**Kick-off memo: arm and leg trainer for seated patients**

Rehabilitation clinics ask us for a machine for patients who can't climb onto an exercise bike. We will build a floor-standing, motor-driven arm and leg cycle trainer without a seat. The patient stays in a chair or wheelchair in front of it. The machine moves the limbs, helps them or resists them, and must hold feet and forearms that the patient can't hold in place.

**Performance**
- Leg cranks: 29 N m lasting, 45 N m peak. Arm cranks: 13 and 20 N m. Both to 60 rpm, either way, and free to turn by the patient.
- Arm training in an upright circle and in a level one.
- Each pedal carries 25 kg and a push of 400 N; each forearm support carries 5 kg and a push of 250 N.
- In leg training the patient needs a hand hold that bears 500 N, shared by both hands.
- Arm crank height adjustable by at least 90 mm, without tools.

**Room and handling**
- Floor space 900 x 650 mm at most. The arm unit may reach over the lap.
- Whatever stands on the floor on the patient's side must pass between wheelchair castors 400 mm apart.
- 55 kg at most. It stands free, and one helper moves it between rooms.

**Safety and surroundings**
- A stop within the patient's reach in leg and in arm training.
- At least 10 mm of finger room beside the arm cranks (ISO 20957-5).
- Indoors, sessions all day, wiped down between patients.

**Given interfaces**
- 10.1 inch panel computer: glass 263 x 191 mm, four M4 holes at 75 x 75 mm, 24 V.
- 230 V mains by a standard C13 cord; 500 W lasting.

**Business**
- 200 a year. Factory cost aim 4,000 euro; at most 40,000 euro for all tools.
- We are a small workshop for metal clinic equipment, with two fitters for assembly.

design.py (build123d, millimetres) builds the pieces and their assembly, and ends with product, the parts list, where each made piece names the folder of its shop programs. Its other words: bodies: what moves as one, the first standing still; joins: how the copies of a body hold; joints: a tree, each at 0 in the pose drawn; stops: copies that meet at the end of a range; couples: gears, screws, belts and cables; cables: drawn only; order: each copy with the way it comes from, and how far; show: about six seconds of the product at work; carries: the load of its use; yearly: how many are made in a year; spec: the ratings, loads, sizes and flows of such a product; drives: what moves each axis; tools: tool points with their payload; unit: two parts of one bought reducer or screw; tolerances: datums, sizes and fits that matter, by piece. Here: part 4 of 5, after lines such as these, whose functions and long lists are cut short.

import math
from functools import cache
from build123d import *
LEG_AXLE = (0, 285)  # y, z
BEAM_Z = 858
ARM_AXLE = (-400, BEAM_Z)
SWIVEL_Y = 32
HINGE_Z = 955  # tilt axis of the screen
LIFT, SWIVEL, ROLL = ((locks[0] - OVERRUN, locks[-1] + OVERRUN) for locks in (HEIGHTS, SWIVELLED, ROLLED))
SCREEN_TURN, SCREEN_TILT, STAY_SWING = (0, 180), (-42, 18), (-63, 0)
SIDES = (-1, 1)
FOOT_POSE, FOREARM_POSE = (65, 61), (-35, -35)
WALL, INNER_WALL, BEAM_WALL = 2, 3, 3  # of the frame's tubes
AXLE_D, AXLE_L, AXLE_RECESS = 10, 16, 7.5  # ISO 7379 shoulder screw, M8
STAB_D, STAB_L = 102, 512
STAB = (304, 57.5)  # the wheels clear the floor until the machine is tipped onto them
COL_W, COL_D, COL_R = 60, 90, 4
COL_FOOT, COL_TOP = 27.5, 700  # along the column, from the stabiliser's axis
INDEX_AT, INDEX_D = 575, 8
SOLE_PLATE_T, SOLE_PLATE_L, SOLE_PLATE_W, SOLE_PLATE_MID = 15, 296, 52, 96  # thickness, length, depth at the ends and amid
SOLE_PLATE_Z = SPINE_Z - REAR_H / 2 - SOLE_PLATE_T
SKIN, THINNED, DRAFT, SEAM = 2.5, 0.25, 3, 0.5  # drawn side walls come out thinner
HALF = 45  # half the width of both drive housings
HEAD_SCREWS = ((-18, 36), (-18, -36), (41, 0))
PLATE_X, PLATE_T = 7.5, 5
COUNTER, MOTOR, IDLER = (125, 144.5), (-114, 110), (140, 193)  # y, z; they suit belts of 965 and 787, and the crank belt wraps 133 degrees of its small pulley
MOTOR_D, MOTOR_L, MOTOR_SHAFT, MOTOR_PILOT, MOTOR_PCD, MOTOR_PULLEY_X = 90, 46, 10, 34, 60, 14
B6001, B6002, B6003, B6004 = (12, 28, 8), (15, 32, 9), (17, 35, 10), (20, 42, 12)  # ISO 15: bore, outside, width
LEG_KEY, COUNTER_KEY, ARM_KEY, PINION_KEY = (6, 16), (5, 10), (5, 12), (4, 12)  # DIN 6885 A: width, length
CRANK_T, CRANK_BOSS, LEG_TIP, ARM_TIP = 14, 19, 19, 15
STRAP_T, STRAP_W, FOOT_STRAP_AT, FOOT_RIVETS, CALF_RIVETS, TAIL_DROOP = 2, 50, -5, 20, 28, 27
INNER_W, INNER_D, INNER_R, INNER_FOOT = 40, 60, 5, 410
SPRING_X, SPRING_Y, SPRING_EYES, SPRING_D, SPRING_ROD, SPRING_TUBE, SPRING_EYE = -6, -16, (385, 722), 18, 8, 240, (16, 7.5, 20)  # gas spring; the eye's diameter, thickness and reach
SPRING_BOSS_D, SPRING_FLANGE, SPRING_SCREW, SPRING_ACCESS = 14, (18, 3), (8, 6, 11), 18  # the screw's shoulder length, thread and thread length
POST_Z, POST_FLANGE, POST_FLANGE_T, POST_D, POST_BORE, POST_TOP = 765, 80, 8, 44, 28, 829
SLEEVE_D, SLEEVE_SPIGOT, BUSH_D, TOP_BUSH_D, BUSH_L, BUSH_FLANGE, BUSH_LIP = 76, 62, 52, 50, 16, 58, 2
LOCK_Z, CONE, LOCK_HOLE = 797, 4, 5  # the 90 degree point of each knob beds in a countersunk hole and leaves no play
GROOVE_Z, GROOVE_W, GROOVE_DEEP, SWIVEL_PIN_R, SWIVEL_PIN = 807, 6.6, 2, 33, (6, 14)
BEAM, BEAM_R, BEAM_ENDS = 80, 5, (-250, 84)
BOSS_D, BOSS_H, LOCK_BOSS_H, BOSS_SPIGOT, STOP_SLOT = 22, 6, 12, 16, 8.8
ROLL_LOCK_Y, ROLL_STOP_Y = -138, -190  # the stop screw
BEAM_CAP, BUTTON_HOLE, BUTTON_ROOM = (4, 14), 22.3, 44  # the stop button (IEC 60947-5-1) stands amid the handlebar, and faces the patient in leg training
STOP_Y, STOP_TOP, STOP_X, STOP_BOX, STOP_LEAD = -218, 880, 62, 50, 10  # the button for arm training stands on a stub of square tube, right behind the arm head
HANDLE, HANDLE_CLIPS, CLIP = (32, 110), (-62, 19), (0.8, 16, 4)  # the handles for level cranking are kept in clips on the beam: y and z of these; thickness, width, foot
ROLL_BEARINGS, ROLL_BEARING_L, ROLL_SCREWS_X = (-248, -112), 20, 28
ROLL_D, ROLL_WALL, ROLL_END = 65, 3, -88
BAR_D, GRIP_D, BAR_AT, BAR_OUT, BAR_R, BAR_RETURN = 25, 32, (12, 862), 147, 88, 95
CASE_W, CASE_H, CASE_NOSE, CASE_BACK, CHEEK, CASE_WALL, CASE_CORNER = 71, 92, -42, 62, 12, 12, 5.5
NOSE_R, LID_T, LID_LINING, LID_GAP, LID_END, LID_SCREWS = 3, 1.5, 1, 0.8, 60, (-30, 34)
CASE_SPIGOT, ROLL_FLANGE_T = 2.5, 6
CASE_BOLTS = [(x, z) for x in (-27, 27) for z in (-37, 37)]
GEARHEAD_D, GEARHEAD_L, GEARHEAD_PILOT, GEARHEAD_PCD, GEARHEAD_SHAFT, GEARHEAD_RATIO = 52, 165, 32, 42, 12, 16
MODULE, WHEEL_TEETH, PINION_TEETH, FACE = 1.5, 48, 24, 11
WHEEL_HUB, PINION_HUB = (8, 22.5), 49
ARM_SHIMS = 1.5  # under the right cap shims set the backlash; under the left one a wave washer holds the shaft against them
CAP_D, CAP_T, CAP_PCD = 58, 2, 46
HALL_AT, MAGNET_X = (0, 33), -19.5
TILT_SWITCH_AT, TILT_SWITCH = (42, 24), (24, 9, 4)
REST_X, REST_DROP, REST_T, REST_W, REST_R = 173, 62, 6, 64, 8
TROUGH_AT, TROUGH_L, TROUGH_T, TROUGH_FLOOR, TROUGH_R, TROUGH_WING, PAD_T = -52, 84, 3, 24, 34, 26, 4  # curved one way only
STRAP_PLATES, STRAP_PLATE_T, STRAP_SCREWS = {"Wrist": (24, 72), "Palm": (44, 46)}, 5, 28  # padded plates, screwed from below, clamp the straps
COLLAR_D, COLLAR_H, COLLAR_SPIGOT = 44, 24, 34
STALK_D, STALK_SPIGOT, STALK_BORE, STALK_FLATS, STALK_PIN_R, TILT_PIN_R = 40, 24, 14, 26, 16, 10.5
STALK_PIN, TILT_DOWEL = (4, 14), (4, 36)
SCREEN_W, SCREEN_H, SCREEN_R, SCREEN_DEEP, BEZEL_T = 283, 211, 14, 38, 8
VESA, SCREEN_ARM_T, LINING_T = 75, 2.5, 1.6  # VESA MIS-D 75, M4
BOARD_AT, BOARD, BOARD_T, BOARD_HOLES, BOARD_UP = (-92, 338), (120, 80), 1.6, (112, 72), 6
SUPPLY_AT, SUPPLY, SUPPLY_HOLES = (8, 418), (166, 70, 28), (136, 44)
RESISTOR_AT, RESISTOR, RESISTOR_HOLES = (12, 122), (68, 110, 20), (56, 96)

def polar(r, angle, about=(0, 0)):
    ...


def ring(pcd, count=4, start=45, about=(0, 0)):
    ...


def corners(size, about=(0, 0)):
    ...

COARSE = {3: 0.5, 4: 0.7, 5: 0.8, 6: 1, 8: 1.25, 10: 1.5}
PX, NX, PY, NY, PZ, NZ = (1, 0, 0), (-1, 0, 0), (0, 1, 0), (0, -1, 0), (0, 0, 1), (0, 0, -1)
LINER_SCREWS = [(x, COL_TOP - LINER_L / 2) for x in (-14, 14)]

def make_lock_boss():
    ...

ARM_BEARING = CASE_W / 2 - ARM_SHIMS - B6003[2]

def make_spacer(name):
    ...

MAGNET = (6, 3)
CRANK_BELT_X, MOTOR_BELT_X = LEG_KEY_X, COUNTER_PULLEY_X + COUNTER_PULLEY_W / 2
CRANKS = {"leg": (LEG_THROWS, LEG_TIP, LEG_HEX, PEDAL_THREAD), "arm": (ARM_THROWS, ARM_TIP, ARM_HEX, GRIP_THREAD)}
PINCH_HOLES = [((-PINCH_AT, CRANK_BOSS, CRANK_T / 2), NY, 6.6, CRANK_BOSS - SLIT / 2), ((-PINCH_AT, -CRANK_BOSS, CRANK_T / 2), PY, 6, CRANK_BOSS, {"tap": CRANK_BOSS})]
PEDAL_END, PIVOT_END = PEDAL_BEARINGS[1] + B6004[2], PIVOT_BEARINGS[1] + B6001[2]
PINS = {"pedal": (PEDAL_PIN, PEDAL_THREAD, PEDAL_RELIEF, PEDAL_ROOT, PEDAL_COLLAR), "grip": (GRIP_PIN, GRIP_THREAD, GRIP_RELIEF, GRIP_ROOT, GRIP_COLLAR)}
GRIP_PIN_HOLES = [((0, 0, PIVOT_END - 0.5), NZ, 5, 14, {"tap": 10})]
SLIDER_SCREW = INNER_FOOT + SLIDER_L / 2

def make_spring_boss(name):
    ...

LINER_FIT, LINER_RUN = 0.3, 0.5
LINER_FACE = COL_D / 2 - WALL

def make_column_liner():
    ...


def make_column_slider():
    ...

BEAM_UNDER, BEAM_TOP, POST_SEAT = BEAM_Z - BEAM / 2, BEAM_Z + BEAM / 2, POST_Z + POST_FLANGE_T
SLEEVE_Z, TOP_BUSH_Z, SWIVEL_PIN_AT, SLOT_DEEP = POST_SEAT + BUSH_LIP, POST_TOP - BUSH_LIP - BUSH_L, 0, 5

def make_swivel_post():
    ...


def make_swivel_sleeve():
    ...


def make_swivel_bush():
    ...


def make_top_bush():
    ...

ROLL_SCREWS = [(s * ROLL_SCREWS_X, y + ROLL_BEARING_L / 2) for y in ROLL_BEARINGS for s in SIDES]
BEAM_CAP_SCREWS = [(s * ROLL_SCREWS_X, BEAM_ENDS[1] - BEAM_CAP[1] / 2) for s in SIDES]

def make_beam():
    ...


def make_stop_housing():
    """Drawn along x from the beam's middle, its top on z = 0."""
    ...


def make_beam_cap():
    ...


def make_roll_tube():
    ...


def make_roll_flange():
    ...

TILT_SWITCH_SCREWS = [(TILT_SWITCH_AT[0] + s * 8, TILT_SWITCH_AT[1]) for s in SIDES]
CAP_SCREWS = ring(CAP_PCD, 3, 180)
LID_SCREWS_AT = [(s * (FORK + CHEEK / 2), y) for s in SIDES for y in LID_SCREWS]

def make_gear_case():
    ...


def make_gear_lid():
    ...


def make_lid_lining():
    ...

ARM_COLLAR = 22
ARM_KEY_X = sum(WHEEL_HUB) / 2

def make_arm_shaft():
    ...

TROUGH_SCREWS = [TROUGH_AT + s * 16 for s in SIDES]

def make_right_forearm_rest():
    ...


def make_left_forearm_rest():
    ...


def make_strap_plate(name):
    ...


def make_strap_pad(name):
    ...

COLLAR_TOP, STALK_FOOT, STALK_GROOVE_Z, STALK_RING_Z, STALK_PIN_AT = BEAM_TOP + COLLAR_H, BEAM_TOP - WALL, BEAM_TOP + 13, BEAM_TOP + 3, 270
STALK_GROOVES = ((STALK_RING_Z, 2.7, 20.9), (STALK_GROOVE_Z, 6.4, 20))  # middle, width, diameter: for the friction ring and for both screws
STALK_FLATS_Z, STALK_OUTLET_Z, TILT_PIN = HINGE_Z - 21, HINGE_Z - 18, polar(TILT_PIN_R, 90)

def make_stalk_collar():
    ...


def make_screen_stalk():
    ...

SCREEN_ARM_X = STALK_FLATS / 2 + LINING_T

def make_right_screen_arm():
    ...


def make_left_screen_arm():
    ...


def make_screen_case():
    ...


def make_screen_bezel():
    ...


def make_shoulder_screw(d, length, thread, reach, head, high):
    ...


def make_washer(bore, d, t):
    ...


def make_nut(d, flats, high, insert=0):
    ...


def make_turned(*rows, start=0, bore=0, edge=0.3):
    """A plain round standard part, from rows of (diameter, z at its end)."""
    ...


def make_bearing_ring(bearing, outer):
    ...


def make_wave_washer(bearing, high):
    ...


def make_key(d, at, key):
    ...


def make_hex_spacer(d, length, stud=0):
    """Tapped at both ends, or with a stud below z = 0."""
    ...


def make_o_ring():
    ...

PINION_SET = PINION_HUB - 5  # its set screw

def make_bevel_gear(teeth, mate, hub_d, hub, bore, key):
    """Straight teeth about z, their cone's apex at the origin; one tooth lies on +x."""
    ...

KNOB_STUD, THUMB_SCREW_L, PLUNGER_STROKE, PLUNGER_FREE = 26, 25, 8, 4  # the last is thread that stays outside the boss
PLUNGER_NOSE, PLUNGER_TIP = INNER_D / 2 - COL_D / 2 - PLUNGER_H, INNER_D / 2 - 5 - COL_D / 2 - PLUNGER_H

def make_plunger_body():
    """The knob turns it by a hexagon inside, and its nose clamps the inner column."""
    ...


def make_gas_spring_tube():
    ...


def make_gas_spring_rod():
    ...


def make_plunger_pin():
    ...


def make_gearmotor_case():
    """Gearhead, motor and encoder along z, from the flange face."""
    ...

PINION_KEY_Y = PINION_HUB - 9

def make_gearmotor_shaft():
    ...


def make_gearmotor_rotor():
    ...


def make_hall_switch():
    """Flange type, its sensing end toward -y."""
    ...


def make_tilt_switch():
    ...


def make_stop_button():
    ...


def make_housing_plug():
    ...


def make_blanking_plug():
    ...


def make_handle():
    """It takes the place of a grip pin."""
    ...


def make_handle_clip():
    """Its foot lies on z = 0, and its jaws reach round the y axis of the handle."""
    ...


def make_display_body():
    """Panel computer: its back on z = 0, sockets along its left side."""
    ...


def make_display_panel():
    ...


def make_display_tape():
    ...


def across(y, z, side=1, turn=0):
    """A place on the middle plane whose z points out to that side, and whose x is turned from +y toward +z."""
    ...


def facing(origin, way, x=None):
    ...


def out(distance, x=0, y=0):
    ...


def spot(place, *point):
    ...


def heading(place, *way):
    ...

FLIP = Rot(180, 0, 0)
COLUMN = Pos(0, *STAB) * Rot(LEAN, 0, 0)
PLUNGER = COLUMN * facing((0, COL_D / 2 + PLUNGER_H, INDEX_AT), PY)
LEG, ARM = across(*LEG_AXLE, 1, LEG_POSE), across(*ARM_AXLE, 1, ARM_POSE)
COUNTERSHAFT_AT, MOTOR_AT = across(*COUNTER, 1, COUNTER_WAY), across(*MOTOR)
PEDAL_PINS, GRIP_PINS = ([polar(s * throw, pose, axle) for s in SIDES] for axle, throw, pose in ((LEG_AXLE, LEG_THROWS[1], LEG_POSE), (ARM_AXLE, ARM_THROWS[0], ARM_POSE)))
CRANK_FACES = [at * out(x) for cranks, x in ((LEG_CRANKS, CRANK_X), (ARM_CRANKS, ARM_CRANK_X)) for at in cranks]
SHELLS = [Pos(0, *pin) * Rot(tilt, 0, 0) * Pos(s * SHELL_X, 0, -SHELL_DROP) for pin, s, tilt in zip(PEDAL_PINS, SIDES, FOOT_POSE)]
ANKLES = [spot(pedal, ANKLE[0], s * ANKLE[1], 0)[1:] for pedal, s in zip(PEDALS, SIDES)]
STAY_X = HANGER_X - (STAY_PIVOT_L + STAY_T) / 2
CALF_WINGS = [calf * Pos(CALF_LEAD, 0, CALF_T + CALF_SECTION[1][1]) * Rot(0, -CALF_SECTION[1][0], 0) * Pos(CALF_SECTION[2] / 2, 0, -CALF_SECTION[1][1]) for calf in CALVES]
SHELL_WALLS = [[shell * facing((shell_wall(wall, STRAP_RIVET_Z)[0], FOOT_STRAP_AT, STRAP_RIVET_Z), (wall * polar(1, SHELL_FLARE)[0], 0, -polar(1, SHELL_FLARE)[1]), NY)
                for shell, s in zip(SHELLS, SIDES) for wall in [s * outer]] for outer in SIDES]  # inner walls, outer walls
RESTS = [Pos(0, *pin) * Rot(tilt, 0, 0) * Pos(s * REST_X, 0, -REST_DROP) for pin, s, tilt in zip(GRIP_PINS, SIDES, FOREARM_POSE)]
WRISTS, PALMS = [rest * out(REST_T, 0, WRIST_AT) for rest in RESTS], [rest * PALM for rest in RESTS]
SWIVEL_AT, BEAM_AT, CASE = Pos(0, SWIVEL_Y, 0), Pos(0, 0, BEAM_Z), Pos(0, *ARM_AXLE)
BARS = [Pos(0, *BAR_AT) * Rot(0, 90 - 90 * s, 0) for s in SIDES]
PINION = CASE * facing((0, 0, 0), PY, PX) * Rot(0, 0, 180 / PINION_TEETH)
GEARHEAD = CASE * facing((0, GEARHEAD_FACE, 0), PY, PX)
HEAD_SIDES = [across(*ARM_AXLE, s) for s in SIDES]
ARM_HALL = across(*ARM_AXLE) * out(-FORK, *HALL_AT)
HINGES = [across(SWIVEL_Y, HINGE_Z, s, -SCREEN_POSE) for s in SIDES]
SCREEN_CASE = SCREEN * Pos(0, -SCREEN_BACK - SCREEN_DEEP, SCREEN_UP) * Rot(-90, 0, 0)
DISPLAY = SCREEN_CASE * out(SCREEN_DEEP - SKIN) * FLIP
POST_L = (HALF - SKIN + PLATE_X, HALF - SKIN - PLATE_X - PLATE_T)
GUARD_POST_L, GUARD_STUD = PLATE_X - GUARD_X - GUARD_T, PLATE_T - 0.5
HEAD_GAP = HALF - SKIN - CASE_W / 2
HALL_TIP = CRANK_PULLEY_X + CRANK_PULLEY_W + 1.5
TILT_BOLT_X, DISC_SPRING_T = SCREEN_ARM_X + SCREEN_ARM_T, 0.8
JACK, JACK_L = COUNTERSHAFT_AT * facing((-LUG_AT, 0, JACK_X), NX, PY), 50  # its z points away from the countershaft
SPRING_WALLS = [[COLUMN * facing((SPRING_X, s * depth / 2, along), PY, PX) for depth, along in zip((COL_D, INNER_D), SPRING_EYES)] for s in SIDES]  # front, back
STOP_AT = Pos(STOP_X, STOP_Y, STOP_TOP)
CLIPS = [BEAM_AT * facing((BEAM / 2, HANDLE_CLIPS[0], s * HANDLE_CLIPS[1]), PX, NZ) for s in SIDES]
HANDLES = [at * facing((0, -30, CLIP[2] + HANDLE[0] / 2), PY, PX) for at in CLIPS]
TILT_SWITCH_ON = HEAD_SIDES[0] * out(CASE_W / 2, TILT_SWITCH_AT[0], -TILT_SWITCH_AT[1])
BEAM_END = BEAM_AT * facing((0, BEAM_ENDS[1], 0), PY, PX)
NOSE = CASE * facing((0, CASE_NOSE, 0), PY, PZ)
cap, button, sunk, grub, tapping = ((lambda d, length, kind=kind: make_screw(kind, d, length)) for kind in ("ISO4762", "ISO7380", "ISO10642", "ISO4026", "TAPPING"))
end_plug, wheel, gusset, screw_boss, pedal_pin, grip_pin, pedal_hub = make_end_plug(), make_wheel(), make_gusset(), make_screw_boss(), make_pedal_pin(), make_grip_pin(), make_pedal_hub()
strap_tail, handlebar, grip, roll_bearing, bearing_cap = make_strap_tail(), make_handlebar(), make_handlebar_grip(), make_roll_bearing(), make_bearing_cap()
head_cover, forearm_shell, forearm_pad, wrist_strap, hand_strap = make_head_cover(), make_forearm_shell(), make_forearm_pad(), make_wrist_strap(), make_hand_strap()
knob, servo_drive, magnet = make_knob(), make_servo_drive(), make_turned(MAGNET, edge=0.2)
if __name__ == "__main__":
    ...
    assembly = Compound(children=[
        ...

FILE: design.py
        COLUMN * out(COL_TOP) * make_column_liner(),  # Column liner-1
        *[COLUMN * facing((x, COL_D / 2, z), PY) * tapping(3.5, 9.5) for x, z in LINER_SCREWS],  # Liner screw
        COLUMN * out(INNER_FOOT) * make_column_slider(),  # Column slider-1
        *[COLUMN * facing((0, s * (LINER_FACE - LINER_RUN / 2 - 0.52), SLIDER_SCREW), (0, s, 0)) * sunk(4, 16) for s in SIDES],  # Slider screw
        COLUMN * out(SPRING_EYES[0], SPRING_X, SPRING_Y) * make_gas_spring_rod(),  # Gas spring rod-1
        COLUMN * out(SPRING_EYES[1], SPRING_X, SPRING_Y) * FLIP * make_gas_spring_tube(),  # Gas spring tube-1
        SPRING_WALLS[0][0] * make_spring_boss("Lower spring boss"),  # Lower spring boss-1
        SPRING_WALLS[0][1] * make_spring_boss("Upper spring boss"),  # Upper spring boss-1
        *[COLUMN * facing((SPRING_X, SPRING_Y + SPRING_SCREW[0] / 2, z), PY) * make_shoulder_screw(SPRING_ROD, *SPRING_SCREW, 13, 5.5) for z in SPRING_EYES],  # Spring screw
        *[at * make_blanking_plug() for at in SPRING_WALLS[1]],  # Blanking plug
        COLUMN * facing((COL_W / 2 + BOSS_H, 0, INDEX_AT), PX) * grub(8, 20),  # Lift stop with thread lock-1
        PLUNGER * make_plunger_body(),  # Index plunger body-1
        PLUNGER * make_plunger_pin(),  # Index plunger pin-1
        SWIVEL_AT * make_swivel_post(),  # Swivel post-1
        SWIVEL_AT * make_swivel_sleeve(),  # Swivel sleeve-1
        SWIVEL_AT * out(POST_SEAT) * make_swivel_bush(),  # Swivel bush-1
        SWIVEL_AT * out(TOP_BUSH_Z) * make_top_bush(),  # Top bush-1
        SWIVEL_AT * out(POST_Z, *polar(SWIVEL_PIN_R, SWIVEL_PIN_AT)) * make_turned(SWIVEL_PIN, edge=0.5),  # Swivel pin-1
        SWIVEL_AT * facing((0, POST_D / 2 - GROOVE_DEEP + 0.3 + 16, GROOVE_Z), PY) * grub(6, 16),  # Swivel retainer with thread lock-1
        SWIVEL_AT * facing((-POST_D / 2 - KNOB_STUD, 0, LOCK_Z), NX) * knob,  # Lock knob-1
        BEAM_AT * make_beam(),  # Beam-1
        BEAM_AT * facing((-BEAM / 2, ROLL_LOCK_Y, 0), NX) * make_lock_boss(),  # Lock boss-1
        BEAM_AT * facing((0, ROLL_STOP_Y, -BEAM / 2), NZ) * screw_boss,  # Screw boss-2
        BEAM_AT * facing((-ROLL_D / 2 - KNOB_STUD, ROLL_LOCK_Y, 0), NX) * knob,  # Lock knob-2
        BEAM_AT * facing((0, ROLL_STOP_Y, -BEAM / 2 - BOSS_H), NZ) * grub(8, 16),  # Roll stop with thread lock-1
        BEAM_END * make_beam_cap(),  # Beam cap-1
        *[BEAM_AT * facing((x, y, -BEAM / 2), NZ) * tapping(3.5, 13) for x, y in BEAM_CAP_SCREWS],  # Beam cap screw
        *[at * handlebar for at in BARS],  # Handlebar
        *[at * grip for at in BARS],  # Handlebar grip
        *[at * facing((BAR_OUT - BAR_RETURN, 2 * BAR_R, 0), NX) * make_turned((BAR_D - 2 * WALL + 0.04, 0), (GRIP_D, 4), start=-14, edge=1.2) for at in BARS],  # Handlebar plug
        STOP_AT * Pos(-STOP_X, 0) * make_stop_housing(),  # Stop housing-1
        facing((BEAM / 2 + STOP_BOX, STOP_Y, STOP_TOP - STOP_BOX / 2), PX, PY) * make_housing_plug(),  # Housing plug-1
        *[at * make_stop_button() for at in (BEAM_END * out(BEAM_CAP[0]), STOP_AT)],  # Stop button
        *[at * FLIP * make_nut(22, 27, 6) for at in (BEAM_END, STOP_AT * out(-WALL))],  # Stop button nut
        *[at * make_handle_clip() for at in CLIPS],  # Handle clip
        *[at * out(CLIP[0]) * button(4, 6) for at in CLIPS],  # Clip screw
        HANDLES[0] * make_handle(),  # Left crank handle-1
        HANDLES[1] * make_handle(),  # Right crank handle-1
        *[BEAM_AT * facing((0, y, 0), PY, PX) * roll_bearing for y in ROLL_BEARINGS],  # Roll bearing
        *[BEAM_AT * facing((x, y, -BEAM / 2), NZ) * tapping(3.5, 13) for x, y in ROLL_SCREWS],  # Roll bearing screw

        BEAM_AT * facing((0, 0, 0), PY, (-1, 0, -1)) * make_roll_tube(),  # Roll tube-1
        CASE * facing((0, CASE_BACK, 0), PY, PX) * make_roll_flange(),  # Roll flange-1
        *[CASE * facing((x, CASE_BACK + ROLL_FLANGE_T, z), PY) * cap(6, 16) for x, z in CASE_BOLTS],  # Case bolt
        CASE * make_gear_case(),  # Gear case-1
        GEARHEAD * make_gearmotor_case(),  # Arm gearmotor case-1
        PINION * make_gearmotor_shaft(),  # Arm gearmotor shaft-1
        GEARHEAD * make_gearmotor_rotor(),  # Arm gearmotor rotor-1
        *[CASE * facing((x, CASE_BACK - CASE_WALL, z), NY) * cap(5, 20) for x, z in ring(GEARHEAD_PCD)],  # Gearmotor screw
        PINION * make_key(GEARHEAD_SHAFT, PINION_KEY_Y, PINION_KEY),  # Pinion key-1
        PINION * make_bevel_gear(PINION_TEETH, WHEEL_TEETH, 26, (0, PINION_HUB), GEARHEAD_SHAFT, PINION_KEY[0]),  # Bevel pinion-1
        PINION * facing((0, GEARHEAD_SHAFT / 2 + 6, PINION_SET), PY) * grub(4, 6),  # Set screw with thread lock-2
        ARM * make_bevel_gear(WHEEL_TEETH, PINION_TEETH, 30, WHEEL_HUB, B6003[0], ARM_KEY[0]),  # Bevel wheel-1
        ARM * make_arm_shaft(),  # Arm shaft-1
        ARM * make_key(B6003[0], ARM_KEY_X, ARM_KEY),  # Arm key-1
        ARM * facing((ARM_COLLAR / 2 - MAGNET[1] - 0.5, 0, MAGNET_X), PX) * magnet,  # Index magnet-2
        ARM * out(WHEEL_HUB[1]) * make_spacer("Gear shim"),  # Gear shim-1
        *[at * out(ARM_BEARING) * make_bearing_ring(B6003, True) for at in HEAD_SIDES],  # Arm bearing outer
        *[at * out(ARM_BEARING) * make_bearing_ring(B6003, False) for at in HEAD_SIDES],  # Arm bearing inner
        HEAD_SIDES[0] * out(CASE_W / 2 - ARM_SHIMS) * make_wave_washer(B6003, ARM_SHIMS),  # Arm wave washer-1
        HEAD_SIDES[1] * out(CASE_W / 2 - ARM_SHIMS) * make_washer(28, B6003[1] - 0.2, ARM_SHIMS),  # Backlash shims-1
        *[at * out(CASE_W / 2) * bearing_cap for at in HEAD_SIDES],  # Bearing cap
        *[at * out(CASE_W / 2 + CAP_T, *p) * button(4, 8) for at in HEAD_SIDES for p in CAP_SCREWS],  # Cap screw
        *[at * out(ARM_BEARING + B6003[2]) * make_spacer("Arm spacer") for at in HEAD_SIDES],  # Arm spacer
        ARM_HALL * make_hall_switch(),  # Arm index switch-1
        *[ARM_HALL * out(6, s * 8) * cap(3, 10) for s in SIDES],  # Index switch screw
        TILT_SWITCH_ON * make_tilt_switch(),  # Tilt switch-1
        *[HEAD_SIDES[0] * out(CASE_W / 2 + TILT_SWITCH[2], y, -z) * button(3, 8) for y, z in TILT_SWITCH_SCREWS],  # Tilt switch screw
        NOSE * out(-LID_LINING) * make_lid_lining(),  # Lid lining-1
        NOSE * out(-LID_GAP - LID_T) * make_gear_lid(),  # Gear lid-1
        *[CASE * facing((x, y, s * (CASE_H / 2 + LID_GAP + LID_T)), (0, 0, s)) * button(3, 8) for s in SIDES for x, y in LID_SCREWS_AT],  # Lid screw
        *[at * out(CASE_W / 2, *p) * make_hex_spacer(4, HEAD_GAP, 6) for at in HEAD_SIDES for p in HEAD_SCREWS],  # Head cover post
        *[at * out(SEAM) * head_cover for at in HEAD_SIDES],  # Head cover
        *[at * out(HALF, *p) * button(4, 8) for at in HEAD_SIDES for p in HEAD_SCREWS],  # Head cover screw

        RESTS[0] * make_left_forearm_rest(),  # Left forearm rest-1
        RESTS[1] * make_right_forearm_rest(),  # Right forearm rest-1
        *[at * out(REST_T, 0, TROUGH_AT) * forearm_shell for at in RESTS],  # Forearm shell
        *[at * out(REST_T + TROUGH_T, 0, TROUGH_AT) * forearm_pad for at in RESTS],  # Forearm pad
        *[at * out(REST_T + TROUGH_T, 0, y) * button(4, 8) for at in RESTS for y in TROUGH_SCREWS],  # Forearm screw
        *[at * wrist_strap for at in WRISTS],  # Wrist strap
        *[at * hand_strap for at in PALMS],  # Hand strap
        *[at * out(STRAP_T) * make_strap_plate("Wrist") for at in WRISTS],  # Wrist plate
        *[at * out(STRAP_T) * make_strap_plate("Palm") for at in PALMS],  # Palm plate
        *[at * out(STRAP_T + STRAP_PLATE_T) * make_strap_pad("Wrist") for at in WRISTS],  # Wrist pad
        *[at * out(STRAP_T + STRAP_PLATE_T) * make_strap_pad("Palm") for at in PALMS],  # Palm pad
        *[at * out(-REST_T, 0, s * STRAP_SCREWS / 2) * FLIP * button(4, 12) for at in (*WRISTS, *PALMS) for s in SIDES],  # Strap screw with thread lock

        SWIVEL_AT * make_stalk_collar(),  # Stalk collar-1
        SWIVEL_AT * make_screen_stalk(),  # Screen stalk-1
        SWIVEL_AT * out(STALK_RING_Z) * make_o_ring(),  # Friction ring-1
        SWIVEL_AT * facing((STALK_GROOVES[1][2] / 2 + 0.3 + 10, 0, STALK_GROOVE_Z), PX) * grub(6, 10),  # Stalk retainer with thread lock-1
        SWIVEL_AT * facing((0, STALK_GROOVES[1][2] / 2 + THUMB_SCREW_L, STALK_GROOVE_Z), PY) * make_turned((5, 0), (20, 4), start=-THUMB_SCREW_L, edge=0.5),  # Thumb screw-1
        SWIVEL_AT * out(COLLAR_TOP - SLOT_DEEP + 1, *polar(STALK_PIN_R, STALK_PIN_AT)) * make_turned(STALK_PIN, edge=0.4),  # Stalk pin-1
        across(SWIVEL_Y, HINGE_Z) * out(-TILT_DOWEL[1] / 2, *TILT_PIN) * make_turned(TILT_DOWEL, edge=0.4),  # Tilt pin-1
        HINGES[0] * out(SCREEN_ARM_X) * make_left_screen_arm(),  # Left screen arm-1
        HINGES[1] * out(SCREEN_ARM_X) * make_right_screen_arm(),  # Right screen arm-1
        *[at * out(STALK_FLATS / 2) * make_washer(6.4, 16, LINING_T) for at in HINGES],  # Friction washer
        HINGES[0] * out(TILT_BOLT_X) * cap(6, 45),  # Tilt bolt-1
        HINGES[1] * out(TILT_BOLT_X) * make_washer(7.2, 14, DISC_SPRING_T),  # Disc spring-1
        HINGES[1] * out(TILT_BOLT_X + DISC_SPRING_T) * make_nut(6, 10, 5.2, 1.8),  # Tilt nut-1
        SCREEN_CASE * make_screen_case(),  # Screen case-1
        SCREEN_CASE * FLIP * make_screen_bezel(),  # Screen bezel-1
        DISPLAY * make_display_body(),  # Display body-1
        DISPLAY * make_display_tape(),  # Display tape-1
        DISPLAY * make_display_panel(),  # Display panel-1
        *[SCREEN_CASE * out(SCREEN_DEEP + SCREEN_ARM_T, *p) * button(4, 12) for p in corners((VESA, VESA))],  # Display screw
    ])


# ---- The product
WHITE, BLUE, BLACK, STEEL, ALU = "#f1f0ea paint", "#2c70c4 plastic", "black plastic", "mild steel S235", "aluminium 6061-T6"
MADE = {
    (STEEL, WHITE): "Stabiliser, End plug, Column, Gusset, Spine, Drive plate, Tension lug, Plunger boss, Screw boss, Lock boss, Beam, Handlebar, Swivel sleeve, Stalk collar, "
                    "Left pedal hanger, Right pedal hanger, Left screen arm, Right screen arm, Hub brace, Hub strut, Lower spring boss, Stop housing",
    (STEEL, "chrome"): "Rear tube, Crush sleeve, Inner column, Swivel post, Upper spring boss",
    (STEEL, "zinc steel"): "Foot plate, Roll flange, Bearing cap",
    ("structural steel S355", "zinc steel"): "Roll tube",
    ("aluminium 5052-H32", "black paint"): "Left forearm rest, Right forearm rest",
    ("aluminium 5052-H32", "aluminium"): "Gear lid, Pulley guard",
    ("free-cutting steel 11SMnPb30", "blackened steel"): "Crank hub, Counter housing, Motor pulley, Leg spacer, Arm spacer, Counter spacer, Pulley spacer, Pivot spacer, Pedal spacer, Gear shim, "
                                                         "Crank spacer, Idler stud, Stay pivot",
    # from quenched and tempered bar
    ("alloy steel 42CrMo4", "blackened steel"): "Leg shaft, Arm shaft, Countershaft, Left pedal pin, Right pedal pin, Left grip pin, Right grip pin",
    ("alloy steel 42CrMo4", "zinc steel"): "Left leg crank, Right leg crank",
    (ALU, "aluminium"): "Crank pulley, Counter pulley, Pedal hub, Pivot hub, Gear case",
    (ALU, "black anodised aluminium"): "Left arm crank, Right arm crank, Wrist plate, Palm plate",
    (ALU, WHITE): "Screen stalk, Calf stay",
    ("ABS", "#f1f0ea plastic"): "Left leg cover, Right leg cover, Head cover, Foot cover, Foot cover rib, Screen case, Screen bezel",
    ("ABS", BLUE): "Left trim, Right trim, Calf shell, Forearm shell",
    ("PP", BLUE): "Left foot shell, Right foot shell",
    ("PA6", BLACK): "Wheel",
    ("acetal (POM)", "white plastic"): "Column liner, Column slider, Roll bearing, Beam cap",
    ("phosphor bronze", "bronze"): "Swivel bush, Top bush",
    ("fabric", "black fabric"): "Foot strap, Strap tail, Calf strap, Wrist strap, Hand strap",
    ("foam", "black foam"): "Forearm pad, Wrist pad, Palm pad, Column gasket, Fan gasket",
    ("foam", "#2c70c4 foam"): "Calf pad",
    ("rubber", "black rubber"): "Stabiliser foot",
    ("rubber NBR", "black rubber"): "Lid lining",
    ("FR4", "green plastic"): "Controller board"}
STANDARD = {
    "ISO4762 M6x60": "Spine bolt", "ISO7040 M6": "Spine nut, Tilt nut", "ISO4762 M6x12": "Foot bolt, Hub screw", "ISO4762 M6x16": "Case bolt",
    "ISO4762 M6x45": "Tilt bolt", "ISO4762 M5x12": "Counter screw, Motor screw", "ISO4762 M5x6": "Stay stop", "ISO4762 M5x20": "Gearmotor screw", "ISO4762 M4x8": "Drive screw with thread lock",
    "ISO4762 M4x12": "Resistor screw with thread lock", "ISO4762 M4x6": "Earth screw", "ISO7089 M5": "Slot washer", "ISO7089 M4": "Fan washer", "ISO4017 M6x50": "Tension screw", "ISO4032 M6": "Tension nut",
    "ISO4762 M3x10": "Supply screw, Index switch screw", "ISO4026 M8x20": "Lift stop with thread lock", "ISO4026 M8x16": "Roll stop with thread lock", "ISO7380 M3x6": "Board screw",
    "ISO7380 M3x8": "Lid screw, Tilt switch screw", "ISO7380 M4x6": "Clip screw", "ISO7380 M4x8": "Head cover screw, Forearm screw, Foot cover screw, Leg cover screw, Cap screw",
    "ISO7380 M4x12": "Display screw, Strap screw with thread lock", "ISO7380 M4x30": "Fan screw", "ISO10642 M4x10": "Guard screw",
    "ISO7380 M5x10": "Pivot screw with thread lock", "ISO7380 M5x12": "Hanger screw", "ISO7380 M5x20": "Calf screw",
    "ISO7380 M6x12": "Pulley screw with thread lock", "ISO7380 M6x35": "Pinch screw with thread lock", "ISO7380 M8x16": "Idler screw with thread lock",
    "ISO7380 M8x20": "Crank screw with thread lock, Stay screw with thread lock", "ISO10642 M5x8": "Sole screw", "ISO10642 M4x16": "Slider screw", "ISO4026 M4x6": "Set screw with thread lock",
    "ISO4026 M6x10": "Stalk retainer with thread lock", "ISO4026 M6x16": "Swivel retainer with thread lock", "TAPPING 2.9x9.5": "Inlet screw", "TAPPING 3.5x9.5": "Liner screw",
    "TAPPING 3.5x13": "Roll bearing screw, Beam cap screw", "ISO4035 M8x1": "Index switch nut", "DIN466 M5": "Calf nut", "DIN6799 8": "Idler clip",
    "ORING 20x2": "Friction ring", "RIVET 4x6": "Calf rivet", "RIVET 4x6.5": "Inner strap rivet, Outer strap rivet", "MAGNET 6x3": "Index magnet",
    "BEARING 6001": "Pivot bearing outer, Pivot bearing inner", "BEARING 6002": "Counter bearing outer, Counter bearing inner",
    "BEARING 6003": "Arm bearing outer, Arm bearing inner", "BEARING 6004": "Leg bearing outer, Leg bearing inner, Pedal bearing outer, Pedal bearing inner"}


def thread(male, d, start, end, at=(0, 0), pitch=None):
    return {"male": male, "d": d, "pitch": pitch or COARSE[d], "from": [*at, start], "to": [*at, end]}


def unit(name, finish, material, grams=None, threads=(), **more):
    return {"bought": name, "finish": finish, "material": material, **({"grams": grams} if grams else {}), **({"threads": list(threads)} if threads else {}), **more}


def spacer_threads(d, length, stud):
    return [thread(True, d, 0, -stud), thread(False, d, length, length - min(10, length - 1))]


LEG_MOTOR = "flat brushless motor 24 V 280 W 3000 rpm 0.9 N m, with Hall sensors, thermistor and 500-count encoder"
ARM_MOTOR = "brushless motor 24 V 160 W 3000 rpm 0.5 N m, 52 mm, with planetary head 16:1, Hall sensors, thermistor and 500-count encoder"
PANEL = "10.1 inch touch panel computer 24 V 8 W with RS-485 and USB"
PLUNGER_UNIT = "screw-down spring indexing plunger M16x1.5, 8 mm pin, with knob"
GAS_SPRING = "damped gas spring 8/18, 200 stroke, 485 long, 130 N, with eyes"  # it gives 135 to 160 N against the 150 N with which the head bears down the column
IDLER_UNIT = "flat idler pulley 40x20 with sealed ball bearing, 10 bore"
BOUGHT = {
    "Wheel axle": unit("shoulder screw ISO 7379 10x16 M8, thread lock", "blackened steel", "steel", threads=[thread(True, 8, -AXLE_L, -AXLE_L - 13)]),
    "Spring screw": unit("shoulder screw ISO 7379 8x8 M6, thread lock", "blackened steel", "steel", threads=[thread(True, SPRING_SCREW[1], -SPRING_SCREW[0], -SPRING_SCREW[0] - SPRING_SCREW[2])]),
    "Blanking plug": unit("ribbed blanking plug for an 18 mm hole", "light grey plastic", "LDPE"),
    "Rivet washer": unit("large washer ISO 7093 M4", "blackened steel", "steel"),
    "Stay bush": unit("flanged polymer plain bearing 14x16x5", "grey plastic", "acetal (POM)"),
    "Levelling foot": unit("levelling foot M8, 30 mm rubber pad", "black rubber", "steel", 25, [thread(True, 8, 13, SOLE_PLATE_Z + SOLE_PLATE_T + 1)]),
    **{f"End washer M{d}": unit(f"large washer ISO 7093 M{d}", "zinc steel", "steel") for d in (5, 6)},
    "Crank washer": unit("thick washer DIN 6340 M8, hardened", "blackened steel", "steel C45"),
    **{name: unit(f"parallel key DIN 6885 A {w}x{w}x{length}", "steel", "steel C45") for name, (w, length) in
       (("Leg key", LEG_KEY), ("Counter key", COUNTER_KEY), ("Arm key", ARM_KEY), ("Pinion key", PINION_KEY))},
    **{name: unit(f"hardened dowel pin ISO 8734 {d}x{length}", "steel", "bearing steel 100Cr6") for name, (d, length) in (("Swivel pin", SWIVEL_PIN), ("Stalk pin", STALK_PIN), ("Tilt pin", TILT_DOWEL))},
    "Friction washer": unit("friction washer 6.4x16x1.6, moulded brake lining", "brown plastic", "bakelite"),
    "Disc spring": unit("disc spring DIN 2093 A 14, 800 N", "blackened steel", "spring steel"),
    "Hub circlip": unit("internal circlip DIN 472 42x1.75", "blackened steel", "spring steel", flexible=True),
    "Counter circlip": unit("internal circlip DIN 472 32x1.2", "blackened steel", "spring steel", flexible=True),
    "Pin circlip": unit("external circlip DIN 471 20x1.2", "blackened steel", "spring steel", flexible=True),
    **{f"{name} wave washer": unit(f"bearing preload wave washer for a {size[1]} bore, 3 free, {force} N fitted", "blackened steel", "spring steel", 3)
       for name, size, force in (("Hub", B6004, 200), ("Counter", B6002, 100), ("Arm", B6003, 200))},
    "Backlash shims": unit("shim rings DIN 988 28x35, picked in steps of 0.1", "steel", "spring steel"),
    "Idler wheel": unit(IDLER_UNIT, BLACK, "PA6", 30),
    "Idler ring": unit(IDLER_UNIT, "steel", "bearing steel 100Cr6", 8),
    "Gas spring tube": unit(GAS_SPRING, "black paint", "steel", 150),
    "Gas spring rod": unit(GAS_SPRING, "chrome", "steel", 100),
    "Crank belt": unit("ribbed V-belt 7 PJ 965", "black rubber", "rubber"),
    "Motor belt": unit("ribbed V-belt 4 PJ 787", "black rubber", "rubber"),
    "Leg motor stator": unit(LEG_MOTOR, "black anodised aluminium", "steel", 900, [thread(False, 5, 0, -8, p) for p in ring(MOTOR_PCD)]),
    "Leg motor rotor": unit(LEG_MOTOR, "steel", "steel", 400),
    "Arm gearmotor case": unit(ARM_MOTOR, "black anodised aluminium", "steel", 1250, [thread(False, 5, 0, 10, p) for p in ring(GEARHEAD_PCD)]),
    "Arm gearmotor shaft": unit(ARM_MOTOR, "steel", "steel", 65),
    "Arm gearmotor rotor": unit(ARM_MOTOR, "steel", "steel", 230),
    "Bevel pinion": unit("bevel gear m1.5 z24, case-hardened", "steel", "case-hardening steel 16MnCr5",
                         threads=[{"male": False, "d": 4, "pitch": 0.7, "from": [0, 13, PINION_SET], "to": [0, GEARHEAD_SHAFT / 2, PINION_SET]}]),
    "Bevel wheel": unit("bevel gear m1.5 z48, case-hardened", "steel", "case-hardening steel 16MnCr5"),
    "Leg index switch": unit("Hall switch M8x1 barrel, 5 to 24 V", "steel", "brass", 15, [thread(True, 8, HALL_TIP, HALL_TIP + 40, pitch=1)]),
    "Arm index switch": unit("Hall switch, flange type, 5 to 24 V", BLACK, "PA6", 4),
    "Tilt switch": unit("solid-state tilt switch, 5 to 24 V, closed within 30 degrees of upright, with loop-through plug", BLACK, "PA6", 4),
    "Power supply": unit("enclosed medical power supply 230 V to 24 V 500 W, 600 W peak, conduction cooled, with ORing diode and terminal covers", "aluminium", "aluminium", 560,
                         [thread(False, 3, 0, 6, p) for p in corners(SUPPLY_HOLES)]),
    "Servo drive": unit("four-quadrant brushless servo drive 24 V 15 A, 30 A peak, RS-485, safe torque off", "black anodised aluminium", "aluminium", 220),
    "Brake resistor": unit("finned brake resistor 2.2 ohm 300 W in forced air, with thermal switch 130 C", "aluminium", "aluminium", 340, [thread(False, 4, 0, 10, p) for p in corners(RESISTOR_HOLES)]),
    "Fan": unit("axial fan 60x25, 24 V 3 W, 45 m3/h, ball bearings", BLACK, "PBT-GF30", 65),

    "Seam seal": unit("self-adhesive T-section seal 10x4, from the roll", "light grey rubber", "silicone"),
    "Mains inlet": unit("IEC 60320 C14 inlet 230 V with two-pole switch and two fuses T5 A", BLACK, "PA6", 40),
    "Cord connector": unit("IEC 60320 C13 connector of the mains cord", BLACK, "PVC", 30),
    "Mains plug": unit("three-pin mains plug GB 2099, 10 A, with earth", BLACK, "PVC", 40),
    "Grommet": unit("open grommet for a 28 mm hole in 2 mm sheet", "black rubber", "rubber"),
    "Plate grommet": unit("open grommet for a 28 mm hole in 5 mm plate", "black rubber", "rubber"),
    "Earth washer": unit("serrated lock washer DIN 6798 A 4.3", "zinc steel", "spring steel"),
    "Earth terminal": unit("crimp ring terminal M4 for the earth wire", "brass", "copper"),
    "Board standoff": unit("hex standoff M3x6, male-female", "brass", "brass", threads=spacer_threads(3, BOARD_UP, PLATE_T)),
    "Long cover post": unit("hex standoff M4x50, female and 12 mm stud", "zinc steel", "steel", threads=spacer_threads(4, POST_L[0], 12)),
    "Guard post": unit("hex standoff M4x47, male-female", "zinc steel", "steel", threads=spacer_threads(4, GUARD_POST_L, GUARD_STUD)),
    "Short cover post": unit("hex standoff M4x30, female-female", "zinc steel", "steel", threads=[thread(False, 4, 0, POST_L[1])]),
    "Head cover post": unit("hex standoff M4x7, male-female", "zinc steel", "steel", threads=spacer_threads(4, HEAD_GAP, 6)),
    "Index plunger body": unit(PLUNGER_UNIT, "zinc steel", "steel", 55, [thread(True, 16, PLUNGER_FREE, PLUNGER_NOSE, pitch=1.5)]),
    "Index plunger pin": unit(PLUNGER_UNIT, BLACK, "steel", 45),
    "Lock knob": unit("star knob 43 mm with M10x30 stud and cone point", BLACK, "steel", 42, [thread(True, 10, 0, -KNOB_STUD)]),
    "Thumb screw": unit("knurled thumb screw DIN 653 M5x25", "blackened steel", "steel", threads=[thread(True, 5, 0, -THUMB_SCREW_L)]),
    "Handlebar grip": unit("foam grip sleeve 25x32", "#26262a foam", "foam"),
    "Handlebar plug": unit("ribbed end plug for 25 mm tube", BLACK, "LDPE"),
    "Housing plug": unit("ribbed end plug for 50x50 tube", "white plastic", "LDPE"),
    "Handle clip": unit("spring tool clip for 32 mm", "zinc steel", "spring steel", flexible=True),
    **{f"{hand} crank handle": unit(f"revolving handle 32x110 for arm cranks, 9/16 x 20 {hand.lower()}-hand spindle with 10.5 mm collar", "black rubber", "steel", 176) for hand in ("Left", "Right")},
    "Stop button": unit("emergency stop button 22 mm, latching, two normally closed contacts, 24 V 3 A", "red plastic", "PA6", 35, [thread(True, 22, 0, -18, pitch=1.5)]),
    "Stop button nut": unit("lock ring M22x1.5", BLACK, "PA6", threads=[thread(False, 22, 0, 6, pitch=1.5)]),
    "Display body": unit(PANEL, "#0c0c0e plastic", "ABS", 750, [thread(False, 4, 0, 9, p) for p in corners((VESA, VESA))]),
    "Display tape": unit(PANEL, "black foam", "foam"),
    "Display panel": unit(PANEL, "#a9c6f7 plastic", "glass", 220)}


def hole_threads(holes, mirrored=None):
    """Planned threads of the tapped holes among these."""
    flip = lambda p: [-v if k == mirrored else v for k, v in enumerate(p)]
    return [{"male": False, "d": d, "pitch": words[0].get("pitch", COARSE.get(d)), "from": flip(mouth), "to": flip(Vector(mouth) + Vector(way) * words[0]["tap"])}
            for mouth, way, d, _, *words in holes if words and "tap" in words[0]]


PIECES = {**{name: {"folder": name.lower().replace(" ", "_"), "material": material, "finish": finish} for (material, finish), names in MADE.items() for name in names.split(", ")},
          **{name: {"bought": size} for size, names in STANDARD.items() for name in names.split(", ")}, **BOUGHT}
for hand in ("Left", "Right"):
    for limb, pin, pin_holes in (("leg", "pedal", []), ("arm", "grip", GRIP_PIN_HOLES)):
        (outline, (d, pitch), relief, *_), left = PINS[pin], {"left": hand == "Left"}
        PIECES[f"{hand} {pin} pin"]["threads"] = [{**thread(True, d, outline[0][1], outline[2][1] - 2 * relief, pitch=pitch), **left}, *hole_threads(pin_holes)]
        PIECES[f"{hand} {limb} crank"]["threads"] = [*[{**thread(False, d, CRANK_T, 0, (r, 0), pitch), **left} for r in CRANKS[limb][0]], *hole_threads(PINCH_HOLES)]


def copies(*names):
    """Copies by name: "Pin-2", or ("Pin", first, last)."""
    return [copy for name in names for copy in ([name] if isinstance(name, str) else [f"{name[0]}-{k}" for k in range(name[1], name[2] + 1)])]


def nth(name, k, each=1):
    """The copies that the k-th of several like assemblies holds."""
    return name, each * k + 1, each * (k + 1)


def on_crank(k):
    return [nth(name, k) for name in ("Crank washer", "Crank screw with thread lock", "Pinch screw with thread lock")]


def on_leg_crank(k, hand):
    return [f"{hand.title()} leg crank-1", *on_crank(k), f"{hand.title()} pedal pin-1", nth("Pedal bearing inner", k, 2), nth("Pedal spacer", k), nth("Pin circlip", k)]


def on_arm_crank(k, hand):
    return [f"{hand.title()} arm crank-1", *on_crank(k + 2), f"{hand.title()} grip pin-1", nth("Pivot bearing inner", k, 2),
            *[nth(name, k) for name in ("Pivot spacer", "End washer M5", "Pivot screw with thread lock")]]


HANDS = list(enumerate(("left", "right")))
BODIES = {
    "frame": [],
    **{f"{hand} wheel": copies(nth("Wheel", k)) for k, hand in HANDS},
    "leg crank": copies("Leg shaft-1", ("Leg bearing inner", 1, 2), ("Leg spacer", 1, 2), "Crank spacer-1", "Leg key-1", "Crank pulley-1", "Index magnet-1", *on_leg_crank(*HANDS[0]), *on_leg_crank(*HANDS[1])),
    "idler": ["Idler wheel-1"],
    "countershaft": copies("Countershaft-1", ("Counter bearing inner", 1, 2), "Counter spacer-1", "Pulley spacer-1", "Counter key-1", "Counter pulley-1", "End washer M6-1", "Pulley screw with thread lock-1"),
    "leg rotor": ["Leg motor rotor-1", "Motor pulley-1", "Set screw with thread lock-1"],
    **{f"{hand} pedal": copies(f"{hand.title()} pedal hanger-1", f"{hand.title()} foot shell-1", nth("Pedal bearing outer", k, 2), nth("Hub circlip", k + 1), nth("Hanger screw", k, 4), nth("Sole screw", k, 4),
        *[nth(name, k) for name in ("Pedal hub", "Foot strap", "Strap tail", "Stay pivot", "Stay screw with thread lock", "Stay stop")], nth("Inner strap rivet", k, 2), nth("Outer strap rivet", k, 2),
        nth("Rivet washer", k, 2), nth("Rivet washer", k + 2, 2)) for k, hand in HANDS},
    **{f"{hand} calf support": copies(nth("Calf screw", k, 2), nth("Calf nut", k, 2), nth("Calf rivet", k, 2), nth("Rivet washer", k + 4, 2), nth("Stay bush", k, 2),
                                     *[nth(name, k) for name in ("Calf stay", "Calf shell", "Calf pad", "Calf strap")]) for k, hand in HANDS},
    "lift clamp": ["Index plunger body-1"],
    "index pin": ["Index plunger pin-1"],
    "inner column": copies("Inner column-1", "Swivel post-1", "Swivel pin-1", "Column slider-1", ("Slider screw", 1, 2), "Gas spring tube-1", "Upper spring boss-1", "Spring screw-2", "Blanking plug-2"),
    "beam": copies("Beam-1", "Swivel sleeve-1", "Swivel bush-1", "Top bush-1", ("Beam cap screw", 1, 2), "Swivel retainer with thread lock-1", "Screw boss-2", "Lock boss-1", "Roll stop with thread lock-1", "Beam cap-1", ("Handlebar", 1, 2),
                   ("Handlebar grip", 1, 2), ("Handlebar plug", 1, 2), ("Stop button", 1, 2), ("Stop button nut", 1, 2), ("Roll bearing", 1, 2), ("Roll bearing screw", 1, 4), "Stalk collar-1", "Stalk retainer with thread lock-1",
                   "Stop housing-1", "Housing plug-1", ("Handle clip", 1, 2), ("Clip screw", 1, 2), "Left crank handle-1", "Right crank handle-1"),
    "swivel knob": ["Lock knob-1"],
    "roll knob": ["Lock knob-2"],
    "thumb screw": ["Thumb screw-1"],
    "arm head": copies("Roll tube-1", "Roll flange-1", ("Case bolt", 1, 4), "Gear case-1", "Arm gearmotor case-1", ("Gearmotor screw", 1, 4), ("Arm bearing outer", 1, 2), ("Bearing cap", 1, 2),
                       ("Cap screw", 1, 6), "Arm index switch-1", ("Index switch screw", 1, 2), ("Head cover post", 1, 6), ("Head cover", 1, 2), ("Head cover screw", 1, 6),
                       "Arm wave washer-1", "Backlash shims-1", "Gear lid-1", "Lid lining-1", ("Lid screw", 1, 8), "Tilt switch-1", ("Tilt switch screw", 1, 2)),
    "arm crank": copies("Arm shaft-1", "Bevel wheel-1", "Arm key-1", "Index magnet-2", "Gear shim-1", ("Arm bearing inner", 1, 2), ("Arm spacer", 1, 2),
                        *on_arm_crank(*HANDS[0]), *on_arm_crank(*HANDS[1])),
    "arm pinion": ["Arm gearmotor shaft-1", "Pinion key-1", "Bevel pinion-1", "Set screw with thread lock-2"],
    "arm rotor": ["Arm gearmotor rotor-1"],
    **{f"{hand} forearm support": copies(f"{hand.title()} forearm rest-1", nth("Pivot bearing outer", k, 2), nth("Hanger screw", k + 2, 4), nth("Forearm screw", k, 2),
                                         nth("Strap screw with thread lock", k, 2), nth("Strap screw with thread lock", k + 2, 2),
                                         *[nth(name, k) for name in ("Pivot hub", "Forearm shell", "Forearm pad", "Wrist strap", "Hand strap", "Wrist plate", "Palm plate", "Wrist pad", "Palm pad")]) for k, hand in HANDS},
    "screen stalk": copies("Screen stalk-1", "Friction ring-1", "Stalk pin-1", "Tilt pin-1"),
    "screen": copies("Left screen arm-1", "Right screen arm-1", ("Friction washer", 1, 2), "Tilt bolt-1", "Disc spring-1", "Tilt nut-1", "Screen case-1", "Screen bezel-1",
                     "Display body-1", "Display tape-1", "Display panel-1", ("Display screw", 1, 4))}

UP_COLUMN, DOWN_COLUMN, BEHIND_COLUMN, AHEAD_OF_COLUMN = (heading(COLUMN, *way) for way in (PZ, NZ, PY, NY))
UNLOCK = 4 * 360  # draws a knob's point out of its seat
CRANK_UP = -60, 120  # turns of the leg crank that raise the left and the right pedal


def joint(name, on, at, axis=PX, moves=None, kind="hinge", **more):
    return {"name": name, "type": kind, "on": on, "moves": moves or name, "at": list(at), "axis": list(axis), **more}


JOINTS = [
    *[joint(f"{hand} wheel", "frame", (SIDES[k] * STAB_L / 2, *STAB)) for k, hand in HANDS],
    joint("leg crank", "frame", (0, *LEG_AXLE)), joint("countershaft", "frame", (0, *COUNTER)), joint("leg rotor", "frame", (0, *MOTOR)), joint("idler", "frame", (CRANK_BELT_X, *IDLER)),
    # The patient's limbs move the pedals and the calf and forearm supports; empty, they fall back.
    # A pedal has no stop. It can be turned right over with its crank up; lower down, its calf shell comes to lie on the floor.
    *[joint(f"{hand} pedal", "leg crank", (SIDES[k] * PEDAL_END, *PEDAL_PINS[k]), holds_by="load",
            after={"leg crank": CRANK_UP[k], f"{HANDS[1 - k][1]} pedal": -CRANK_UP[k] - FOOT_POSE[1 - k]}) for k, hand in HANDS],
    *[joint(f"{hand} ankle", f"{hand} pedal", (SIDES[k] * STAY_X, *ANKLES[k]), moves=f"{hand} calf support", range=STAY_SWING, holds_by="load") for k, hand in HANDS],
    # The plunger is screwed down on the inner column, and its own spring holds its pin in.
    joint("lift clamp", "frame", spot(PLUNGER, 0, 0, 0), BEHIND_COLUMN, kind="screw", pitch=1.5, range=(0, 18 * 360), comes_out=True),
    joint("index pin", "lift clamp", spot(PLUNGER, 0, 0, 0), BEHIND_COLUMN, kind="slide", range=(0, PLUNGER_STROKE), holds_by=["Index plunger body-1", "Index plunger pin-1"]),
    joint("lift", "frame", spot(COLUMN, 0, 0, COL_TOP), UP_COLUMN, "inner column", "slide", range=LIFT, after={"lift clamp": 360, "index pin": PLUNGER_STROKE},
          holds_by=["Index plunger pin-1", "Inner column-1"]),
    joint("swivel", "inner column", (0, SWIVEL_Y, LOCK_Z), PZ, "beam", range=SWIVEL, after={"swivel lock": UNLOCK}, holds_by=["Lock knob-1", "Swivel post-1"]),
    joint("swivel lock", "beam", (-SLEEVE_D / 2, SWIVEL_Y, LOCK_Z), NX, "swivel knob", "screw", pitch=COARSE[10], range=(0, 6120), comes_out=True),
    joint("roll", "beam", (0, ROLL_STOP_Y, BEAM_Z), NY, "arm head", range=ROLL, after={"roll lock": UNLOCK}, holds_by=["Lock knob-2", "Roll tube-1"]),
    joint("roll lock", "beam", (-BEAM / 2, ROLL_LOCK_Y, BEAM_Z), NX, "roll knob", "screw", pitch=COARSE[10], range=(0, 6120), comes_out=True),
    joint("arm crank", "arm head", (0, *ARM_AXLE)), joint("arm pinion", "arm head", spot(GEARHEAD, 0, 0, 0), PY), joint("arm rotor", "arm head", spot(GEARHEAD, 0, 0, 100), PY),
    *[joint(f"{hand} grip", "arm crank", (SIDES[k] * PIVOT_END, *GRIP_PINS[k]), moves=f"{hand} forearm support", holds_by="load") for k, hand in HANDS],
    joint("screen turn", "beam", (0, SWIVEL_Y, COLLAR_TOP), PZ, "screen stalk", range=SCREEN_TURN, after={"screen lock": 360}, holds_by=["Thumb screw-1", "Screen stalk-1"]),
    joint("screen lock", "beam", (0, SWIVEL_Y + COLLAR_D / 2, STALK_GROOVE_Z), PY, "thumb screw", "screw", pitch=COARSE[5], range=(0, 16 * 360), comes_out=True),
    # The disc spring presses both linings with 800 N: 3.8 N m, against 0.7 N m of the screen's weight.
    joint("screen tilt", "screen stalk", (0, SWIVEL_Y, HINGE_Z), moves="screen", range=SCREEN_TILT, holds_by=["Friction washer-2", "Screen stalk-1"])]
STOPS = [{"joint": name, "at": end, "between": pair} for name, ends, pair in (
    ("lift", LIFT, ["Inner column-1", "Lift stop with thread lock-1"]), ("swivel", SWIVEL, ["Swivel sleeve-1", "Swivel pin-1"]), ("roll", ROLL, ["Roll tube-1", "Roll stop with thread lock-1"]),
    ("screen turn", SCREEN_TURN, ["Stalk pin-1", "Stalk collar-1"]), ("screen tilt", SCREEN_TILT, ["Right screen arm-1", "Tilt pin-1"]),
    *[(f"{hand} ankle", STAY_SWING, copies(nth("Calf stay", k), nth("Stay stop", k))) for k, hand in HANDS]) for end in ends]


def joined(how, *pairs):
    return [[a, b, how] for a, others in pairs for b in copies(*others)]


JOINS = [
    # MIG welds; each weldment is coated before anything is fitted to it
    *joined("weld", ("Stabiliser-1", [("End plug", 1, 2), "Column-1", "Spine-1", ("Gusset", 1, 2)]), ("Column-1", [("Gusset", 1, 2), "Drive plate-1", "Plunger boss-1", "Screw boss-1", "Lower spring boss-1"]),
            ("Hub brace-1", ["Drive plate-1", "Column-1"]), ("Hub strut-1", ["Drive plate-1", "Spine-1", "Hub brace-1"]), ("Drive plate-1", ["Spine-1", "Tension lug-1"]),
            ("Rear tube-1", [("Crush sleeve", 1, 2)]), ("Inner column-1", ["Swivel post-1", "Upper spring boss-1"]), ("Roll tube-1", ["Roll flange-1"]), ("Handlebar-1", ["Handlebar-2"]),
            ("Beam-1", ["Swivel sleeve-1", "Stalk collar-1", "Screw boss-2", "Lock boss-1", "Stop housing-1", ("Handlebar", 1, 2)])),
    *joined("press", ("Leg shaft-1", [("Leg bearing inner", 1, 2)]), ("Countershaft-1", [("Counter bearing inner", 1, 2)]), ("Arm shaft-1", [("Arm bearing inner", 1, 2)]),
            *[(f"{hand.title()} pedal pin-1", [nth("Pedal bearing inner", k, 2)]) for k, hand in HANDS], *[(f"Pivot hub-{k + 1}", [nth("Pivot bearing outer", k, 2)]) for k, _ in HANDS],
            *[(f"Calf stay-{k + 1}", [nth("Stay bush", k, 2)]) for k, _ in HANDS], ("Swivel sleeve-1", ["Swivel bush-1", "Top bush-1"]), ("Swivel post-1", ["Swivel pin-1"]),
            ("Screen stalk-1", ["Stalk pin-1", "Tilt pin-1"])),
    *joined("clamp", ("Leg shaft-1", ["Left leg crank-1", "Right leg crank-1"]), ("Arm shaft-1", ["Left arm crank-1", "Right arm crank-1"]),
            ("Handle clip-1", ["Left crank handle-1"]), ("Handle clip-2", ["Right crank handle-1"])),
    *joined("press", ("Mains inlet-1", ["Cord connector-1"]), *[(f"Handlebar-{k + 1}", [nth("Handlebar plug", k)]) for k, _ in HANDS],
            ("Stop housing-1", ["Housing plug-1"]), ("Column-1", ["Blanking plug-1"]), ("Inner column-1", ["Blanking plug-2"])),
    *joined("glue", ("Stabiliser-1", [("Stabiliser foot", 1, 2)]), ("Crank pulley-1", ["Index magnet-1"]), ("Arm shaft-1", ["Index magnet-2"]), ("Left leg cover-1", ["Left trim-1", "Seam seal-1"]),
            ("Right leg cover-1", ["Right trim-1"]), ("Column-1", ["Column gasket-1"]), ("Fan-1", ["Fan gasket-1"]), ("Gear lid-1", ["Lid lining-1"]),
            ("Screen case-1", ["Screen bezel-1"]), ("Display tape-1", ["Display body-1", "Display panel-1"]), ("Foot cover-1", [("Foot cover rib", 1, 4)]),
            *[(f"{name} {under}-{k + 1}", [nth(f"{name} pad", k)]) for name, under in (("Forearm", "shell"), ("Calf", "shell"), ("Wrist", "plate"), ("Palm", "plate")) for k, _ in HANDS])]


def put(way, *names, travel=300):
    return {"put": copies(*names), "from": list(way), "travel": travel}


def put_by(path, *names):
    return {"put": copies(*names), "path": [list(move) for move in path]}


def group(name, first, *more):
    return {"group": name, "steps": [{"put": copies(*first)}, *more]}


def bearing(name, k):
    return f"{name} bearing outer-{k}", f"{name} bearing inner-{k}"


def bearing_pair(name, k, way):
    return [put(way, *bearing(name, 2 * k + 1)), put(way, nth(f"{name} spacer", k)), put(way, *bearing(name, 2 * k + 2))]


def crank_steps(limb, k, hand):
    outward, n = (SIDES[k], 0, 0), k + 2 * (limb == "arm")
    return [put(outward, f"{hand.title()} {limb} crank-1"), put(outward, nth("Crank washer", n)), put(outward, nth("Crank screw with thread lock", n)),
            put(heading(CRANK_FACES[n], *PY), nth("Pinch screw with thread lock", n), travel=60)]


def pedal_steps(k, hand):
    outward, inward, up = (SIDES[k], 0, 0), (-SIDES[k], 0, 0), heading(SHELLS[k], *PZ)
    wing, inner, outer = (heading(at[k], *PZ) for at in (CALF_WINGS, *SHELL_WALLS))
    return [group(f"{hand} calf support", [nth("Calf shell", k)], put(heading(CALF_WINGS[k], *PY), nth("Calf strap", k)), put(heading(CALF_WINGS[k], *PX), nth("Rivet washer", k + 4, 2), travel=30),
                  put(wing, nth("Calf rivet", k, 2)), put(inward, nth("Calf stay", k)), put(outward, nth("Calf screw", k, 2)), put(inward, nth("Calf nut", k, 2)), put(outward, nth("Calf pad", k)),
                  put(inward, nth("Stay bush", 2 * k)), put(outward, nth("Stay bush", 2 * k + 1))),
            group(f"{hand} pedal", [f"{hand.title()} pedal pin-1"], *bearing_pair("Pedal", k, outward), put(outward, nth("Pin circlip", k)), put(inward, nth("Pedal hub", k)),
                  put(outward, nth("Hub circlip", k + 1)), put(outward, f"{hand.title()} pedal hanger-1"), put(outward, nth("Hanger screw", k, 4)), put(inward, nth("Stay stop", k)),
                  put(inward, f"@{hand} calf support"), put(inward, nth("Stay pivot", k)), put(outward, nth("Stay screw with thread lock", k))),
            *crank_steps("leg", k, hand), put(outward, f"@{hand} pedal"),
            group(f"{hand} foot shell", [f"{hand.title()} foot shell-1"], put(heading(SHELLS[k], *PY), nth("Foot strap", k)), put(outer, nth("Strap tail", k)),
                  put(heading(SHELLS[k], *PY), nth("Rivet washer", k, 2)), put(outer, nth("Rivet washer", k + 2, 2)),
                  put(inner, nth("Inner strap rivet", k, 2)), put(outer, nth("Outer strap rivet", k, 2))),
            put(outward, f"@{hand} foot shell"), put(up, nth("Sole screw", k, 4))]


def forearm_steps(k, hand):
    outward, up, palm = (SIDES[k], 0, 0), heading(RESTS[k], *PZ), heading(PALMS[k], *PZ)
    return [group(f"{hand} forearm support", [nth("Pivot hub", k)], *bearing_pair("Pivot", k, outward), put(outward, f"{hand.title()} forearm rest-1"), put(outward, nth("Hanger screw", k + 2, 4)),
                  put(up, nth("Wrist strap", k)), put(heading(RESTS[k], *NY), nth("Wrist plate", k)), put(heading(RESTS[k], *NZ), nth("Strap screw with thread lock", k, 2)),
                  put(heading(RESTS[k], *NY), nth("Wrist pad", k)), put(palm, nth("Hand strap", k)), put(heading(PALMS[k], *PY), nth("Palm plate", k)),
                  put(heading(PALMS[k], *NZ), nth("Strap screw with thread lock", k + 2, 2)), put(heading(PALMS[k], *PY), nth("Palm pad", k))),
            *crank_steps("arm", k, hand), put(outward, f"{hand.title()} grip pin-1"), put(outward, f"@{hand} forearm support"), put(outward, nth("End washer M5", k)), put(outward, nth("Pivot screw with thread lock", k)),
            put(up, nth("Forearm shell", k)), put(up, nth("Forearm screw", k, 2)), put(up, nth("Forearm pad", k))]


def both_sides(*names, each=1):
    return [put((s, 0, 0), nth(name, k, each)) for name in names for k, s in enumerate(SIDES)]


ORDER = [
    {"put": ["Stabiliser-1"]}, *both_sides("End plug"), put(UP_COLUMN, "Column-1"), *both_sides("Gusset"), put(NY, "Spine-1"), put(AHEAD_OF_COLUMN, "Lower spring boss-1"),
    put(PX, "Drive plate-1"), put(NX, "Hub brace-1"), put(NX, "Hub strut-1"), put(NX, "Tension lug-1"),
    put(BEHIND_COLUMN, "Plunger boss-1"), put(PX, "Screw boss-1"), *both_sides("Wheel", "Wheel axle"), put(NZ, ("Stabiliser foot", 1, 2)), put(UP_COLUMN, "Column gasket-1", travel=700),
    group("rear foot", ["Rear tube-1"], put(PX, ("Crush sleeve", 1, 2)), put(NZ, "Foot plate-1"), put(PZ, ("Foot bolt", 1, 2)), put(NZ, ("Levelling foot", 1, 2)),
          put(PZ, ("Foot cover rib", 1, 4)), put(PZ, "Foot cover-1"), put(NY, ("Foot cover screw", 1, 2))),
    put(NY, "@rear foot"), put(NX, ("Spine bolt", 1, 2)), put(PX, ("Spine nut", 1, 2)),
    put(PX, "Power supply-1"), put(NX, ("Supply screw", 1, 4)), put(PX, ("Servo drive", 1, 2)), put(PX, ("Drive screw with thread lock", 1, 8)), put(NX, "Brake resistor-1"), put(PX, ("Resistor screw with thread lock", 1, 4)),
    put(PX, "Fan-1"), put(PX, ("Fan washer", 1, 4)), put(PX, ("Fan screw", 1, 4)), put(PX, "Fan gasket-1"),
    put(PX, ("Board standoff", 1, 4)), put(PX, "Controller board-1"), put(PX, ("Board screw", 1, 4)), *[put(PX, (name, 1, 2)) for name in ("Earth washer", "Earth terminal", "Earth screw")],
    put(PX, ("Plate grommet", 1, 2), travel=12),
    put(AHEAD_OF_COLUMN, "Grommet-1", travel=8), put(BEHIND_COLUMN, "Mains inlet-1"), put(BEHIND_COLUMN, ("Inlet screw", 1, 2)), put(PX, "Leg index switch-1"), *both_sides("Index switch nut"),
    group("crank axle", ["Leg shaft-1"], put(NX, *bearing("Leg", 1)), put(PX, *bearing("Leg", 2)), put(PX, "Crank hub-1"), put(NX, "Hub wave washer-1"), put(NX, "Hub circlip-1"),
          put(NX, "Leg spacer-1"), put(heading(LEG, *PX), "Leg key-1")),
    put(NX, "@crank axle"), put(PX, ("Hub screw", 1, 4)),
    group("countershaft", ["Counter housing-1"], put(NX, *bearing("Counter", 2)), put(NX, "Counter spacer-1"), put(NX, *bearing("Counter", 1)), put(NX, "Counter wave washer-1"), put(NX, "Counter circlip-1"),
          put(NX, "Countershaft-1"), put(PX, "Pulley spacer-1"), put(heading(COUNTERSHAFT_AT, *PX), "Counter key-1")),
    put(NX, "@countershaft"), put(PX, ("Slot washer", 1, 4)), put(PX, ("Counter screw", 1, 4)),
    group("tension screw", ["Tension screw-1"], put(heading(JACK, *NZ), "Tension nut-1")), put_by([tuple(34 * v for v in heading(JACK, *PZ)), (-40, 0, 0)], "@tension screw"),
